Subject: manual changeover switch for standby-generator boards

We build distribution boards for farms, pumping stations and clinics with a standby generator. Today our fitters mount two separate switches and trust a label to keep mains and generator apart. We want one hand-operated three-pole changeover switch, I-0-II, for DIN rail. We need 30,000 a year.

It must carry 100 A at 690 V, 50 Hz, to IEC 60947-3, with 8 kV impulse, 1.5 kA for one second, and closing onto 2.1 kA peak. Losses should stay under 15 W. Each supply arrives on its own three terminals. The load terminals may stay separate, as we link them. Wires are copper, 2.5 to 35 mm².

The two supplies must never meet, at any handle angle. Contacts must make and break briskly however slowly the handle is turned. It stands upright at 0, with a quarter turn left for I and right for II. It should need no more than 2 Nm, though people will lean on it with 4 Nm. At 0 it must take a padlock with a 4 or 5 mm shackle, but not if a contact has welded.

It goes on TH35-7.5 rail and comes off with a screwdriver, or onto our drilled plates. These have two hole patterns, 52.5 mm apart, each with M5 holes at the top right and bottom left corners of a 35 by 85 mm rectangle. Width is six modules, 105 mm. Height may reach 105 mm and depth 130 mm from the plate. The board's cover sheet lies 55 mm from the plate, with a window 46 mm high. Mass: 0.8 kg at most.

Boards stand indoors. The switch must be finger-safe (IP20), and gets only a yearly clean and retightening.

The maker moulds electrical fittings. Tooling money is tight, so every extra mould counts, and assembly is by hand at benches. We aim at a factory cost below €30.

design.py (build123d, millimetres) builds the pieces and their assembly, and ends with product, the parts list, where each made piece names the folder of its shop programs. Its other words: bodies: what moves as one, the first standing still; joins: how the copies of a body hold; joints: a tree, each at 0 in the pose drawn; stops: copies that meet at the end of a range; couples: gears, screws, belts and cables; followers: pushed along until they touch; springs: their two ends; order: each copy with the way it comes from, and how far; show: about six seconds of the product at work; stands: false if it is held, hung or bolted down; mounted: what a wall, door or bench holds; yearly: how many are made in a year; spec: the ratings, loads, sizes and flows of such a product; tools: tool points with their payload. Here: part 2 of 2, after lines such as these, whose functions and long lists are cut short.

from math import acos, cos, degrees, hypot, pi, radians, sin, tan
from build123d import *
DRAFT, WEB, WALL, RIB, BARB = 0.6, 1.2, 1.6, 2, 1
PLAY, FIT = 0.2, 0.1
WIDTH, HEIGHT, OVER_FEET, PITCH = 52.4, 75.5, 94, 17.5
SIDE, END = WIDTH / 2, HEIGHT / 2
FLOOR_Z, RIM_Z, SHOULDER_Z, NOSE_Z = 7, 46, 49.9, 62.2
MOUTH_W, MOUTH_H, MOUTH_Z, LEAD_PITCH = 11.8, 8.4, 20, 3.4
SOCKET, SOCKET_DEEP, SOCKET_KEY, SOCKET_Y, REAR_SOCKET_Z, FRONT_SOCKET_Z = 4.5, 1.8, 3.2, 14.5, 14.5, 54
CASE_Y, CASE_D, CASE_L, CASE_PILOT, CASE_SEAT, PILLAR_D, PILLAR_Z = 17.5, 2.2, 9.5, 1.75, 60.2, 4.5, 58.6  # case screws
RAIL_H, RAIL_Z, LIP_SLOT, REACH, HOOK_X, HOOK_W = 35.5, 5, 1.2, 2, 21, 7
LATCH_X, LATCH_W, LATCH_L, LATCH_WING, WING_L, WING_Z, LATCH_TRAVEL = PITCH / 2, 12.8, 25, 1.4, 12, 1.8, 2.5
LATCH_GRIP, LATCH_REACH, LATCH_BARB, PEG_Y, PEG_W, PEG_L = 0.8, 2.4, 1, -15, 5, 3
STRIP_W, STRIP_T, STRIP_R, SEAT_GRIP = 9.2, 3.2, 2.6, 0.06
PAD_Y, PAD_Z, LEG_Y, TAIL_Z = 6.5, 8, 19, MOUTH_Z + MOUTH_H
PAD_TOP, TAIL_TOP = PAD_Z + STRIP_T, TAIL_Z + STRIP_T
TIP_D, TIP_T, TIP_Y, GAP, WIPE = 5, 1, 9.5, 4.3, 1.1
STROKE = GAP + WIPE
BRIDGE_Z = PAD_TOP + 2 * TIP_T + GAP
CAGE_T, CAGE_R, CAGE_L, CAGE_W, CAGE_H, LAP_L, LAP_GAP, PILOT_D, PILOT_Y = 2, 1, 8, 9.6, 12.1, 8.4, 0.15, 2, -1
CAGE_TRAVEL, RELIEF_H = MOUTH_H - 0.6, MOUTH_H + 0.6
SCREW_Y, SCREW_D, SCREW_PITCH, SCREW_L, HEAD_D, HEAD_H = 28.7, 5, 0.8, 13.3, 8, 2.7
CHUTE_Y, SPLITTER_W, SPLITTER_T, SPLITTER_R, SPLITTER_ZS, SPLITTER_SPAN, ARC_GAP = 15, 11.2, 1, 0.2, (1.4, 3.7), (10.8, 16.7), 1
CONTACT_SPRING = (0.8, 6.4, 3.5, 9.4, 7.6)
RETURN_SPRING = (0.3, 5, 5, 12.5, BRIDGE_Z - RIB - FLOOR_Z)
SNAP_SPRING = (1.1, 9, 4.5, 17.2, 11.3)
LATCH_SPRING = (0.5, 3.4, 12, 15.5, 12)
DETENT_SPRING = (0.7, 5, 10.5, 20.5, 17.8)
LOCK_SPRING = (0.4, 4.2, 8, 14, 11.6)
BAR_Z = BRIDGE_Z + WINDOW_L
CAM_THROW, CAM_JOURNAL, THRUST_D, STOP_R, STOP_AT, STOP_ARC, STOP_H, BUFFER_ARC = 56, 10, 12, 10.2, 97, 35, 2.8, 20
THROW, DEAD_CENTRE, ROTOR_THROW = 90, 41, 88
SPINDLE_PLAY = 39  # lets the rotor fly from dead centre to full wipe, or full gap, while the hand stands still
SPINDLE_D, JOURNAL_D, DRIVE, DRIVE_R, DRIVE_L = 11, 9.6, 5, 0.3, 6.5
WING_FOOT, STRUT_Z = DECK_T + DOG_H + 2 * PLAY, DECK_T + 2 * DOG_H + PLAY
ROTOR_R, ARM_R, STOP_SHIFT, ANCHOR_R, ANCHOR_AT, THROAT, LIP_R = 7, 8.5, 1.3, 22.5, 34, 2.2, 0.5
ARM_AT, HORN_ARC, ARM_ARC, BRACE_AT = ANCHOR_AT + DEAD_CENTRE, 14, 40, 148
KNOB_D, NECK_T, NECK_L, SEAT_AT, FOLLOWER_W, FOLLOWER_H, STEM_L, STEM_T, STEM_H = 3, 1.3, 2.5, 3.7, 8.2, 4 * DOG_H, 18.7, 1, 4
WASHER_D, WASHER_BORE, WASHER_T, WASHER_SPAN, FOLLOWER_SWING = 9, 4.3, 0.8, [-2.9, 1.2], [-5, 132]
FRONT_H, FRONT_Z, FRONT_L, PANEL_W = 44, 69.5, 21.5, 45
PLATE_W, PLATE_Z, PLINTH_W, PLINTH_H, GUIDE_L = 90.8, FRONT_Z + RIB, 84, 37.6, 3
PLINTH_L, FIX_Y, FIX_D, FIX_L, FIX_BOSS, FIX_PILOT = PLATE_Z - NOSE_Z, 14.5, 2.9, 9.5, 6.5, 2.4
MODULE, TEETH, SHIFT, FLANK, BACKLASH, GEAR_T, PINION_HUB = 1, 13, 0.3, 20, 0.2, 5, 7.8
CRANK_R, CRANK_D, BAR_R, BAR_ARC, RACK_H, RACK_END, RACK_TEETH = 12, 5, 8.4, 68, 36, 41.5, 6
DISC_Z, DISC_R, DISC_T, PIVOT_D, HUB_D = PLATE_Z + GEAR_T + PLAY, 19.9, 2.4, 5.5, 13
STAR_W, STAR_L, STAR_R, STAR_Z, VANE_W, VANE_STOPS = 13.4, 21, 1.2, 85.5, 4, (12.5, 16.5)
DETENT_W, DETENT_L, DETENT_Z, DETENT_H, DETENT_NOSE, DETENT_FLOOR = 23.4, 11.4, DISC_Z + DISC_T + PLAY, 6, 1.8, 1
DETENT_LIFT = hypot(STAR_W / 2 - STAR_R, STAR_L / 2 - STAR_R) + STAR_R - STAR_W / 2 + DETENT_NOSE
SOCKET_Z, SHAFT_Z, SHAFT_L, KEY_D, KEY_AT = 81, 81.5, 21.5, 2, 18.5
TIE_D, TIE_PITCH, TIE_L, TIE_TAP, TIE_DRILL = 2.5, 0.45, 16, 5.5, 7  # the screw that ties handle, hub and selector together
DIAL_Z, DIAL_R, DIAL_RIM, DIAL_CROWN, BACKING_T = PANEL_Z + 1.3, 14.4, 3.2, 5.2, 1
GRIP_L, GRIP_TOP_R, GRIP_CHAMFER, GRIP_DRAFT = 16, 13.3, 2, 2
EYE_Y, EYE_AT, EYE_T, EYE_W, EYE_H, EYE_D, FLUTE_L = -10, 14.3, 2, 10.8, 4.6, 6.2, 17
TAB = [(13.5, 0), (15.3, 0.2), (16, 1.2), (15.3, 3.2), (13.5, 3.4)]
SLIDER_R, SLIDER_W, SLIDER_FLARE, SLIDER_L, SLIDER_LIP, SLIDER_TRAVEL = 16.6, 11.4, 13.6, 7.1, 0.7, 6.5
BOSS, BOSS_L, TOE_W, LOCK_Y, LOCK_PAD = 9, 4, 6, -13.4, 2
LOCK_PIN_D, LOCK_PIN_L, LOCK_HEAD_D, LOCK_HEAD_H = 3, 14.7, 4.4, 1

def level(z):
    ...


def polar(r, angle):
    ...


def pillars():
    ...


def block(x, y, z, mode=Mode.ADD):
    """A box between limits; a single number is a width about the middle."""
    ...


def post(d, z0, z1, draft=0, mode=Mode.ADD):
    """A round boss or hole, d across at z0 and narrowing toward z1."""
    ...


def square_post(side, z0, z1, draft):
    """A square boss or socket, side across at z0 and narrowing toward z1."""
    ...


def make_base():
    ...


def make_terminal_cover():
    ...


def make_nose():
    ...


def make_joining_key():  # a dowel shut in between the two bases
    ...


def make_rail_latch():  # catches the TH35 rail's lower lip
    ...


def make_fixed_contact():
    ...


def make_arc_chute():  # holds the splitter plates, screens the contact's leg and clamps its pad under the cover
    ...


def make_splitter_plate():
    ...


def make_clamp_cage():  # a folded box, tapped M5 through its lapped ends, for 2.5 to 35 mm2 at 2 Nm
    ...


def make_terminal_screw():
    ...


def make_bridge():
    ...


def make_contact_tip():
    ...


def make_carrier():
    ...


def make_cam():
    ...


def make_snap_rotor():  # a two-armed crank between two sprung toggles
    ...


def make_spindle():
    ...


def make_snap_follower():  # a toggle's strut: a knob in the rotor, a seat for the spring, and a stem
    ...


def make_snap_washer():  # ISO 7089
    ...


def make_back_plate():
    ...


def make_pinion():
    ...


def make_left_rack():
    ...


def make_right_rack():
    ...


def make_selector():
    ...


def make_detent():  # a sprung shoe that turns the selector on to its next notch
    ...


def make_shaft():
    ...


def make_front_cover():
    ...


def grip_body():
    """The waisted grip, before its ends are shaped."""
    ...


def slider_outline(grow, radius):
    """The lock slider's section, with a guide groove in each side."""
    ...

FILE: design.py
def make_handle():
    grip, shaft, flute = grip_body(), make_shaft(), GRIP_L - EYE_AT + EYE_D / 2 + PLAY
    with BuildPart() as scoops:  # finger room on both sides, over a domed dial
        with BuildSketch(Plane.YZ):
            with BuildLine():
                dome = FilletPolyline((5, DIAL_CROWN), (DIAL_R - 0.8, DIAL_RIM), (DIAL_R + 1, DIAL_RIM - 2.4), radius=1.5)
                Polyline(dome @ 1, (DIAL_R + 1, GRIP_L), (5, GRIP_L), dome @ 0)
            make_face()
        revolve()
        add(grip, mode=Mode.SUBTRACT)
        fillet([e for e in scoops.edges(Select.NEW) if e.center().Z < DIAL_CROWN and e.length > DIAL_R], 1)
    with BuildPart() as eye:  # for the padlock
        with BuildSketch(Plane.XZ.offset(-EYE_Y)):
            with Locations((0, GRIP_L)):
                Ellipse(EYE_W / 2, EYE_H)
        extrude(amount=-EYE_T)
        fillet(eye.edges().filter_by(GeomType.ELLIPSE), 0.4)
    with BuildPart() as handle:
        with BuildSketch(Plane.XZ):
            Polygon((0, 0), (DIAL_R, 0), (GRIP_TOP_R, GRIP_L - GRIP_CHAMFER), (GRIP_TOP_R - GRIP_CHAMFER, GRIP_L), (0, GRIP_L), align=None)
        revolve()
        add(scoops.part, mode=Mode.SUBTRACT)
        add(grip.split(Plane.XZ.offset(BOSS / 2)))  # the tail
        add(eye.part)
        with Locations((0, EYE_Y, EYE_AT)):
            Cylinder(EYE_D / 2, 2 * EYE_T, rotation=(90, 0, 0), mode=Mode.SUBTRACT)
        with BuildSketch(Plane.XZ.offset(-EYE_Y - EYE_T)):  # flute for the shackle
            with Locations((0, GRIP_L)):
                Ellipse(EYE_D / 2 + PLAY, flute)
        extrude(amount=2 * DIAL_R, dir=(0, FLUTE_L, flute), mode=Mode.SUBTRACT)
        with BuildSketch():  # the slider's way
            add(slider_outline(PLAY, 2 * SLIDER_R))
        extrude(amount=GRIP_L, taper=DRAFT, mode=Mode.SUBTRACT)
        block(TOE_W + 2 * PLAY, (EYE_Y - 1, EYE_Y + RIB), (0, LOCK_PAD + SLIDER_TRAVEL + WALL), Mode.SUBTRACT)
        add(square_post(BOSS + PLAY, 0, BOSS_L + PLAY, DRAFT), mode=Mode.SUBTRACT)
        add(Pos(0, 0, SHAFT_Z - DIAL_Z) * shaft, mode=Mode.SUBTRACT)
        for y0, y1, deep in (BOSS / 2 + WEB, GRIP_TOP_R - RIB, GRIP_L - 2.6), (EYE_Y + WALL, -BOSS / 2 - WEB, GRIP_L - 6.5):
            with BuildSketch():  # the grip is cored out
                with Locations((0, (y0 + y1) / 2)):
                    Rectangle(BOSS, y1 - y0)
            extrude(amount=deep, taper=DRAFT, mode=Mode.SUBTRACT)
        with BuildSketch():  # and so is the dial
            Circle(DIAL_R - WALL)
            Rectangle(BOSS + 2 * RIB, 2 * DIAL_R, mode=Mode.SUBTRACT)
        extrude(amount=DIAL_RIM - WEB, mode=Mode.SUBTRACT)
    return handle.part


def make_handle_hub():
    with BuildPart() as hub:
        with BuildSketch():  # black backing of the dial
            Circle(DIAL_R + FIT)
            add(slider_outline(0, SLIDER_R))
        extrude(amount=-BACKING_T)
        with Locations((0, LOCK_Y)):  # bearing of the lock pin
            post(2 * LOCK_PIN_D, 0, LOCK_PAD)
            post(LOCK_PIN_D + PLAY, -BACKING_T, LOCK_PAD, mode=Mode.SUBTRACT)
        with BuildSketch(level(-BACKING_T)):  # tab beside the dial
            Polygon(*TAB, align=None)
            Circle(DIAL_R + FIT, mode=Mode.SUBTRACT)
        extrude(amount=RIB)
        add(square_post(BOSS, 0, BOSS_L, DRAFT))  # keys it to the handle
        add(square_post(DRIVE + PLAY, BOSS_L, -BACKING_T, -DRAFT), mode=Mode.SUBTRACT)
    return hub.part


def make_lock_slider():
    with BuildPart() as slider:
        with BuildSketch():
            add(slider_outline(0, SLIDER_R))
        extrude(amount=SLIDER_L + SLIDER_LIP, taper=DRAFT)
        post(2 * (SLIDER_R - 1.4), SLIDER_L, GRIP_L, mode=Mode.SUBTRACT)  # leaves a finger lip
        block(TOE_W, (EYE_Y - 1, EYE_Y + WALL), (0, WALL))  # toe that keeps it in the handle
        with Locations((0, LOCK_Y)):  # pocket for the pin and its spring
            post(LOCK_HEAD_D + PLAY, LOCK_SPRING[4] + LOCK_HEAD_H - SLIDER_TRAVEL, 0, -DRAFT, Mode.SUBTRACT)
    return slider.part


def make_lock_pin():  # the spring holds its head against the slider
    with BuildPart() as pin:
        post(LOCK_PIN_D, 0, -LOCK_PIN_L)
        post(LOCK_HEAD_D, 0, LOCK_HEAD_H)
        chamfer(pin.edges().sort_by(Axis.Z)[0], PLAY)
    return pin.part


def coil(wire, outer, coils, free, fitted):
    with BuildPart() as spring:
        post(outer, 0, fitted)
        post(outer - 2 * wire, 0, fitted, mode=Mode.SUBTRACT)
    return spring.part


def make_contact_spring():
    return coil(*CONTACT_SPRING)


def make_return_spring():
    return coil(*RETURN_SPRING)


def make_snap_spring():
    return coil(*SNAP_SPRING)


def make_latch_spring():
    return coil(*LATCH_SPRING)


def make_detent_spring():
    return coil(*DETENT_SPRING)


def make_lock_spring():
    return coil(*LOCK_SPRING)


def pan_screw(d, length, head_d, head_h):
    with BuildPart() as screw:
        post(head_d, 0, head_h)
        fillet(screw.edges().sort_by(Axis.Z)[-1], 1)
        post(d, 0, -length)
    return screw.part


def make_shaft_screw():  # ISO 7045, with a locking patch
    return pan_screw(TIE_D, TIE_L, 5, 2.1)


def make_plate_screw():  # thread-forming, for plastics
    return pan_screw(FIX_D, FIX_L, 5.5, 2.4)


def make_case_screw():  # thread-forming, for plastics
    return pan_screw(CASE_D, CASE_L, 4.2, 1.8)


# Where the copies stand: switch I is on the left, switch II on the right
UNIT = Location((0, 0, OVER_FEET / 2), (90, 0, 0))
DIAL = UNIT * Pos(0, 0, DIAL_Z)
TURNS = Rot(0, 0, 0), Rot(0, 0, 180)
SWITCHES = [UNIT * Pos(x, 0) for x in (-SIDE, SIDE)]
RIMS = [switch * Pos(0, 0, RIM_Z) for switch in SWITCHES]
POLES = [switch * Pos(x, 0) for switch in SWITCHES for x in (-PITCH, 0, PITCH)]
TERMINALS = [pole * turn for pole in POLES for turn in TURNS]
KNEE, ANCHOR = Vector(*polar(ARM_R, ARM_AT), STRUT_Z), Vector(*polar(ANCHOR_R, ANCHOR_AT), STRUT_Z)
KNEES = [rim * turn * Plane(KNEE, x_dir=(ANCHOR - KNEE).cross(Vector(0, 0, 1))).location for rim in RIMS for turn in TURNS]
LATCHES = [switch * Pos(LATCH_X, -RAIL_H / 2) for switch in SWITCHES]
CONTACT_SEATS = [pole * Pos(0, 0, BRIDGE_Z + STRIP_T) for pole in POLES]
RETURN_SEATS = [switch * Location((x, 0, BRIDGE_Z - RIB), (180, 0, 0)) for switch in SWITCHES for x in (-PITCH, PITCH)]
SNAP_SEATS = [knee * Location((0, SEAT_AT, 0), (-90, 0, 0)) for knee in KNEES]
LATCH_SEATS = [latch * Location((0, PEG_Y, RAIL_Z - PLAY - LATCH_SPRING[1] / 2), (-90, 0, 0)) for latch in LATCHES]
DETENT = UNIT * Pos(STAR_W / 2, 0, DETENT_Z)
DETENT_SEAT = DETENT * Location((DETENT_FLOOR, 0, DETENT_H - DETENT_SPRING[1] / 2), (0, 90, 0))
LOCK_SEAT = DIAL * Pos(0, LOCK_Y, LOCK_PAD)

if __name__ == "__main__":
    base, cover, nose, key, latch = make_base(), make_terminal_cover(), make_nose(), make_joining_key(), make_rail_latch()
    contact, cage, screw, bridge, tip = make_fixed_contact(), make_clamp_cage(), make_terminal_screw(), make_bridge(), make_contact_tip()
    carrier, cam, spindle, follower, pinion = make_carrier(), make_cam(), make_spindle(), make_snap_follower(), make_pinion()
    chute, splitter = make_arc_chute(), make_splitter_plate()
    assembly = Compound(children=[
        *[place * base for place in SWITCHES],  # Base
        *[place * cover for place in RIMS],  # Terminal cover
        *[place * nose for place in RIMS],  # Nose
        *[place * at * Pos(0, 0, CASE_SEAT) * make_case_screw() for place in SWITCHES for at in pillars()],  # Case screw
        *[UNIT * Location((0, y, REAR_SOCKET_Z), (0, 90, 0)) * key for y in (SOCKET_Y, -SOCKET_Y)],  # Joining key
        *[place * latch for place in LATCHES],  # Rail latch
        *[place * make_latch_spring() for place in LATCH_SEATS],  # Latch spring
        *[place * contact for place in TERMINALS],  # Fixed contact
        *[place * Pos(0, TIP_Y, PAD_TOP) * tip for place in TERMINALS],  # Contact tip
        *[place * Pos(0, SCREW_Y, MOUTH_Z) * cage for place in TERMINALS],  # Clamp cage
        *[place * Pos(0, SCREW_Y, TAIL_TOP) * screw for place in TERMINALS],  # Terminal screw
        *[place * Pos(0, 0, PAD_TOP) * chute for place in TERMINALS],  # Arc chute
        *[place * Pos(0, 0, PAD_TOP + z) * splitter for place in TERMINALS for z in SPLITTER_ZS],  # Splitter plate
        *[place * Pos(0, 0, BRIDGE_Z) * bridge for place in POLES],  # Bridge
        *[place * Location((0, TIP_Y, BRIDGE_Z), (180, 0, 0)) * tip for place in TERMINALS],  # Contact tip
        *[place * make_contact_spring() for place in CONTACT_SEATS],  # Contact spring
        *[place * Pos(0, 0, BRIDGE_Z) * carrier for place in SWITCHES],  # Carrier
        *[place * make_return_spring() for place in RETURN_SEATS],  # Return spring
        *[place * cam for place in RIMS],  # Cam
        *[place * make_snap_rotor() for place in RIMS],  # Snap rotor
        *[place * spindle for place in RIMS],  # Spindle
        *[place * follower for place in KNEES],  # Snap follower
        *[place * make_snap_spring() for place in SNAP_SEATS],  # Snap spring
        *[place * Pos(0, 0, SNAP_SPRING[4]) * make_snap_washer() for place in SNAP_SEATS],  # Snap washer
        UNIT * Pos(0, 0, PLATE_Z) * make_back_plate(),  # Back plate-1
        *[place * Pos(0, y, NOSE_Z + RIB) * make_plate_screw() for place in SWITCHES for y in (FIX_Y, -FIX_Y)],  # Plate screw
        *[place * Pos(0, 0, PLATE_Z) * pinion for place in SWITCHES],  # Pinion
        UNIT * Pos(0, 0, PLATE_Z) * make_left_rack(),  # Left rack-1
        UNIT * Pos(0, 0, PLATE_Z) * make_right_rack(),  # Right rack-1
        UNIT * Pos(0, 0, DISC_Z) * make_selector(),  # Selector-1
        DETENT * make_detent(),  # Detent-1
        DETENT_SEAT * make_detent_spring(),  # Detent spring-1
        UNIT * Pos(0, 0, SHAFT_Z) * make_shaft(),  # Shaft-1
        UNIT * Location((0, 0, FRONT_Z), (180, 0, 0)) * make_shaft_screw(),  # Shaft screw-1
        UNIT * Pos(0, 0, FRONT_Z) * make_front_cover(),  # Front cover-1
        DIAL * make_handle_hub(),  # Handle hub-1
        DIAL * make_handle(),  # Handle-1
        DIAL * Pos(0, 0, LOCK_PAD + SLIDER_TRAVEL) * make_lock_slider(),  # Lock slider-1
        LOCK_SEAT * Pos(0, 0, LOCK_SPRING[4]) * make_lock_pin(),  # Lock pin-1
        LOCK_SEAT * make_lock_spring(),  # Lock spring-1
    ])

IN, OUT, UP, DOWN, LEFT, RIGHT = [0, 1, 0], [0, -1, 0], [0, 0, 1], [0, 0, -1], [-1, 0, 0], [1, 0, 0]
GREY, BLACK, NATURAL = "#dddedc plastic", "#26282b plastic", "#f0ebe2 plastic"
bodies, joins, joints, stops, couples, followers, springs = {"frame": []}, [], [], [], [], [], []


def point(place, x=0, y=0, z=0):
    return list((place * Pos(x, y, z)).position)


def moving(name, copies, kind, at, axis, span, on="frame", **more):
    bodies[name] = copies
    joints.append({"name": name, "type": kind, "on": on, "moves": name, "at": at, "axis": axis, "range": span, **more})


def sprung(copy, seat, sizes, foot, head):
    springs.append({"copy": copy, "from": [foot, point(seat)], "to": [head, point(seat, z=sizes[4])]})


def put(*copies, way=OUT, travel=55, **more):
    return {"put": list(copies), **(more if "path" in more else {"from": way, "travel": travel, **more})}


def group(name, first, *steps):
    return {"group": name, "steps": [{"put": [first]}, *steps]}


def terminal(n):
    """Terminal n: its screw draws the cage forward. Odd ones are on top."""
    contact, cage, screw, tip = f"Fixed contact-{n}", f"Clamp cage-{n}", f"Terminal screw-{n}", f"Contact tip-{n}"
    at = point(TERMINALS[n - 1], 0, SCREW_Y, TAIL_Z)
    moving(f"screw {n}", [screw], "hinge", at, IN, [0, 360 * CAGE_TRAVEL / SCREW_PITCH])
    moving(f"cage {n}", [cage], "slide", at, OUT, [0, CAGE_TRAVEL])
    couples.append({"follows": f"cage {n}", "drive": f"screw {n}", "ratio": SCREW_PITCH / 360, "between": [cage, screw]})
    joins.append([tip, contact, "weld"])  # resistance-welded, so the strip stays half hard
    return group(f"terminal {n}", contact, put(tip), put(cage, way=UP if n % 2 else DOWN), put(screw))


def arc_chute(n):
    return group(f"chute {n}", f"Arc chute-{n}", put(f"Splitter plate-{2 * n - 1}", f"Splitter plate-{2 * n}", way=DOWN if n % 2 else UP))


def toggle(n, rotor, nose):
    """Toggle n rocks on the nose's lips, and its spring pushes the rotor away from dead centre."""
    name, slide, follower, washer, seat = f"toggle {n}", f"washer {n}", f"Snap follower-{n}", f"Snap washer-{n}", SNAP_SEATS[n - 1]
    along = list(seat.z_axis.direction)
    moving(name, [follower], "hinge", point(KNEES[n - 1]), OUT, FOLLOWER_SWING, on=rotor)
    moving(slide, [washer], "slide", point(seat, z=SNAP_SPRING[4]), along, WASHER_SPAN, on=name)
    followers.extend([{"joint": name, "between": [follower, nose], "pushed": True}, {"joint": slide, "between": [washer, nose], "toward": 1}])
    sprung(f"Snap spring-{n}", seat, SNAP_SPRING, name, slide)
    return group(name, follower, put(f"Snap spring-{n}", way=along), put(washer, way=along))


def pole(n, carrier):
    """Bridge n rides in the carrier until its tips land."""
    name, bridge, spring = f"bridge {n}", f"Bridge-{n}", f"Contact spring-{n}"
    tips = [f"Contact tip-{len(TERMINALS) + k}" for k in (2 * n - 1, 2 * n)]
    moving(name, [bridge, *tips], "slide", point(POLES[n - 1], z=BRIDGE_Z), OUT, [0, WIPE + PLAY], on=carrier)
    followers.append({"joint": name, "between": [tips[0], f"Contact tip-{2 * n - 1}"], "toward": -1})
    joins.extend([tip, bridge, "weld"] for tip in tips)
    sprung(spring, CONTACT_SEATS[n - 1], CONTACT_SPRING, name, carrier)
    return [group(name, bridge, put(*tips, way=IN)), put(f"@{name}", path=[[0, -3, 0], [0, 0, 30]]), put(spring, way=UP)]


def switch(n, side, yoke, inward):
    """Switch n and its drive: rack, pinion and spindle, rotor, cam, carrier."""
    place, pair, terminals = SWITCHES[n - 1], (2 * n - 1, 2 * n), range(6 * n - 5, 6 * n + 1)
    slide, spindle, rotor, cam, carrier, latch = (f"{name} {side}" for name in ("rack", "spindle", "rotor", "cam", "carrier", "latch"))
    moving(slide, [yoke], "slide", point(place, z=PLATE_Z), inward, [-PLAY, CRANK_R + PLAY])
    moving(spindle, [f"Pinion-{n}", f"Spindle-{n}"], "hinge", point(place, z=NOSE_Z), IN,
           [degrees(2 * stroke / MODULE / TEETH) for stroke in (-PLAY, CRANK_R + PLAY)])
    moving(rotor, [f"Snap rotor-{n}"], "hinge", point(place, z=RIM_Z + STRUT_Z), IN, [-SPINDLE_PLAY, 0], on=spindle)
    moving(cam, [f"Cam-{n}"], "hinge", point(place, z=RIM_Z), IN, [0, CAM_THROW])
    moving(carrier, [f"Carrier-{n}", *[f"Return spring-{k}" for k in pair]], "slide", point(place, z=BAR_Z), IN, [-PLAY, STROKE + PLAY])
    moving(latch, [f"Rail latch-{n}"], "slide", point(LATCH_SEATS[n - 1]), DOWN, [0, LATCH_TRAVEL])
    followers.extend([{"joint": slide, "between": [yoke, "Selector-1"], "pushed": True},
                      {"joint": spindle, "between": [f"Pinion-{n}", yoke], "pushed": True},
                      {"joint": rotor, "between": [f"Snap rotor-{n}", f"Nose-{n}"], "pushed": True},
                      {"joint": cam, "between": [f"Cam-{n}", f"Snap rotor-{n}"], "pushed": True},
                      {"joint": carrier, "between": [f"Carrier-{n}", f"Cam-{n}"], "pushed": True}])
    stops.extend({"joint": cam, "at": at, "between": [f"Cam-{n}", f"Terminal cover-{n}"]} for at in (0, CAM_THROW))
    stops.extend({"joint": latch, "at": at, "between": [f"Rail latch-{n}", f"Base-{n}"]} for at in (0, LATCH_TRAVEL))
    joins.append([f"Rail latch-{n}", f"Base-{n}", "snap"])  # the latch snaps into its way and still slides there
    sprung(f"Latch spring-{n}", LATCH_SEATS[n - 1], LATCH_SPRING, "frame", latch)
    for k in pair:
        sprung(f"Return spring-{k}", RETURN_SEATS[k - 1], RETURN_SPRING, carrier, "frame")
    return group(f"switch {side}", f"Base-{n}",
                 group(latch, f"Rail latch-{n}", put(f"Latch spring-{n}")), put(f"@{latch}", path=[[0, 0, 26], [0, 10, 0]]),
                 *[terminal(k) for k in terminals], *[put(f"@terminal {k}") for k in terminals],
                 *[arc_chute(k) for k in terminals], *[put(f"@chute {k}") for k in terminals],
                 put(*[f"Return spring-{k}" for k in pair]),
                 group(carrier, f"Carrier-{n}", *[step for k in range(3 * n - 2, 3 * n + 1) for step in pole(k, carrier)],
                       put(f"Cam-{n}", turn={"at": point(place), "axis": IN, "angle": -30})),
                 put(f"@{carrier}"), put(f"Terminal cover-{n}"),
                 group(f"nose {side}", f"Nose-{n}", put(f"Spindle-{n}", way=IN), put(f"Snap rotor-{n}", way=IN),
                       *[toggle(k, rotor, f"Nose-{n}") for k in pair], *[put(f"@toggle {k}", way=IN) for k in pair]),
                 put(f"@nose {side}"), put(*[f"Case screw-{k}" for k in range(4 * n - 3, 4 * n + 1)]))


moving("handle", ["Handle-1", "Handle hub-1", "Shaft-1", "Shaft screw-1", "Selector-1"], "hinge", point(DIAL), IN, [-THROW, THROW],
       holds_by=["Detent-1", "Selector-1"])
moving("detent", ["Detent-1", "Detent spring-1"], "slide", point(DETENT_SEAT), RIGHT, [0, DETENT_LIFT])
moving("lock", ["Lock slider-1", "Lock pin-1"], "slide", point(LOCK_SEAT), IN, [0, SLIDER_TRAVEL], on="handle")
followers.append({"joint": "detent", "between": ["Detent-1", "Selector-1"], "toward": -1})
sprung("Detent spring-1", DETENT_SEAT, DETENT_SPRING, "detent", "frame")
sprung("Lock spring-1", LOCK_SEAT, LOCK_SPRING, "handle", "lock")
stops += [*({"joint": "handle", "at": at, "between": ["Selector-1", "Front cover-1"]} for at in (-THROW, THROW)),
          {"joint": "lock", "at": 0, "between": ["Lock slider-1", "Handle-1"]},
          {"joint": "lock", "at": SLIDER_TRAVEL, "between": ["Lock slider-1", "Handle hub-1"]}]
joins += [["Front cover-1", "Back plate-1", "snap"], ["Handle-1", "Shaft-1", "overmould"]]
order = [switch(1, "I", "Left rack-1", RIGHT), switch(2, "II", "Right rack-1", LEFT), {"put": ["@switch I"]},
         put("Joining key-1", "Joining key-2", way=RIGHT), put("@switch II", way=RIGHT),
         put("Back plate-1"), put("Pinion-1", "Pinion-2"), put(*[f"Plate screw-{n}" for n in (1, 2, 3, 4)]),
         put("Left rack-1", "Right rack-1"),
         group("front", "Shaft-1", put("Handle-1"),
               *[put(f"{name}-1", way=IN) for name in ("Lock slider", "Lock pin", "Lock spring", "Handle hub", "Front cover",
                                                       "Detent spring", "Detent", "Selector", "Shaft screw")]),
         put("@front")]

MADE = [("PA6-GF30 V0", GREY, "Base", "Terminal cover", "Nose", "Back plate", "Front cover"),
        ("PA6-GF30 V0", NATURAL, "Carrier", "Arc chute"),
        ("PPA-GF45 V0", NATURAL, "Cam", "Spindle"),
        ("PA6-GF30", BLACK, "Snap follower", "Handle hub", "Lock slider"),
        ("PA6-GF30", "#8fb6d0 plastic", "Handle"),
        ("PA6", NATURAL, "Joining key"),
        ("acetal (POM)", NATURAL, "Rail latch", "Detent"),
        ("sintered steel", "steel", "Left rack", "Right rack"),
        ("MIM steel 4605", "steel", "Pinion"),
        ("zinc", "zinc", "Snap rotor", "Selector"),
        ("copper ETP", "silver", "Fixed contact", "Bridge"),
        ("silver contact AgNi", "silver", "Contact tip"),
        ("steel DC01", "zinc steel", "Clamp cage", "Splitter plate"),
        ("bolt steel 23MnB4", "zinc steel", "Terminal screw", "Lock pin"),
        ("steel C45", "zinc steel", "Shaft"),
        ("spring steel", "steel", "Contact spring", "Return spring", "Snap spring", "Latch spring", "Detent spring", "Lock spring")]

product = {
    "name": "Three-pole I-0-II changeover switch disconnector, 100 A, for DIN rail",
    "yearly": 30000,
    "pieces": {**{name: {"folder": name.lower().replace(" ", "_"), "material": material, "finish": finish}
                  for material, finish, *names in MADE for name in names},
               "Snap washer": {"bought": "ISO7089 M4"},
               "Case screw": {"bought": f"TAPPING {CASE_D}x{CASE_L}"},
               "Plate screw": {"bought": f"TAPPING {FIX_D}x{FIX_L}"},
               "Shaft screw": {"bought": f"ISO7045 M{TIE_D}x{TIE_L}"}},
    "bodies": bodies, "joins": joins, "joints": joints, "stops": stops, "couples": couples, "followers": followers,
    "springs": springs, "order": order,
    "show": [*[{"move": {"handle": angle}, "seconds": 1.1} for angle in (-THROW, 0, THROW, 0)],
             {"move": {"lock": SLIDER_TRAVEL}, "seconds": 0.8}, {"move": {"lock": 0}, "seconds": 0.8}],
    "stands": False, "mounted": ["Base-1", "Base-2"],
    "spec": {"mates": [["Base-1", "DIN foot"], ["Base-2", "DIN foot"]],
             "swap": {"pull": OUT, "grip": "Front cover-1", "release": "latch I and latch II", "live": False, "tools": True},
             "size": [2 * WIDTH, DIAL_Z + GRIP_L + EYE_H, OVER_FEET],
             "volts": 690, "amps": 100, "hz": 50, "ka": 1.5, "bil_kv": 8, "watts_lost": 11, "cooling": "AN", "ip": 20, "grams": 720,
             "grease": "PTFE-filled synthetic grease, for life, on crank pins, racks, gears, journals, detent, toggles and cam",
             "work": [{"drive": "handle", "by": "hand", "out": "carrier II", "travel": STROKE}],
             "loads": [{"joint": "handle", "newton_metres": 4}]},  # a hand's full torque against a stop or the lock
}
product["pieces"]["Terminal screw"]["threads"] = [{"male": True, "d": SCREW_D, "pitch": SCREW_PITCH, "from": [0, 0, 0], "to": [0, 0, SCREW_L - SCREW_PITCH]}]
product["pieces"]["Clamp cage"]["threads"] = [{"male": False, "d": SCREW_D, "pitch": SCREW_PITCH, "from": [0, 0, CAGE_H], "to": [0, 0, CAGE_H + 2 * CAGE_T + LAP_GAP]}]
product["pieces"]["Shaft"]["threads"] = [{"male": False, "d": TIE_D, "pitch": TIE_PITCH, "from": [0, 0, 0], "to": [0, 0, TIE_TAP]}]
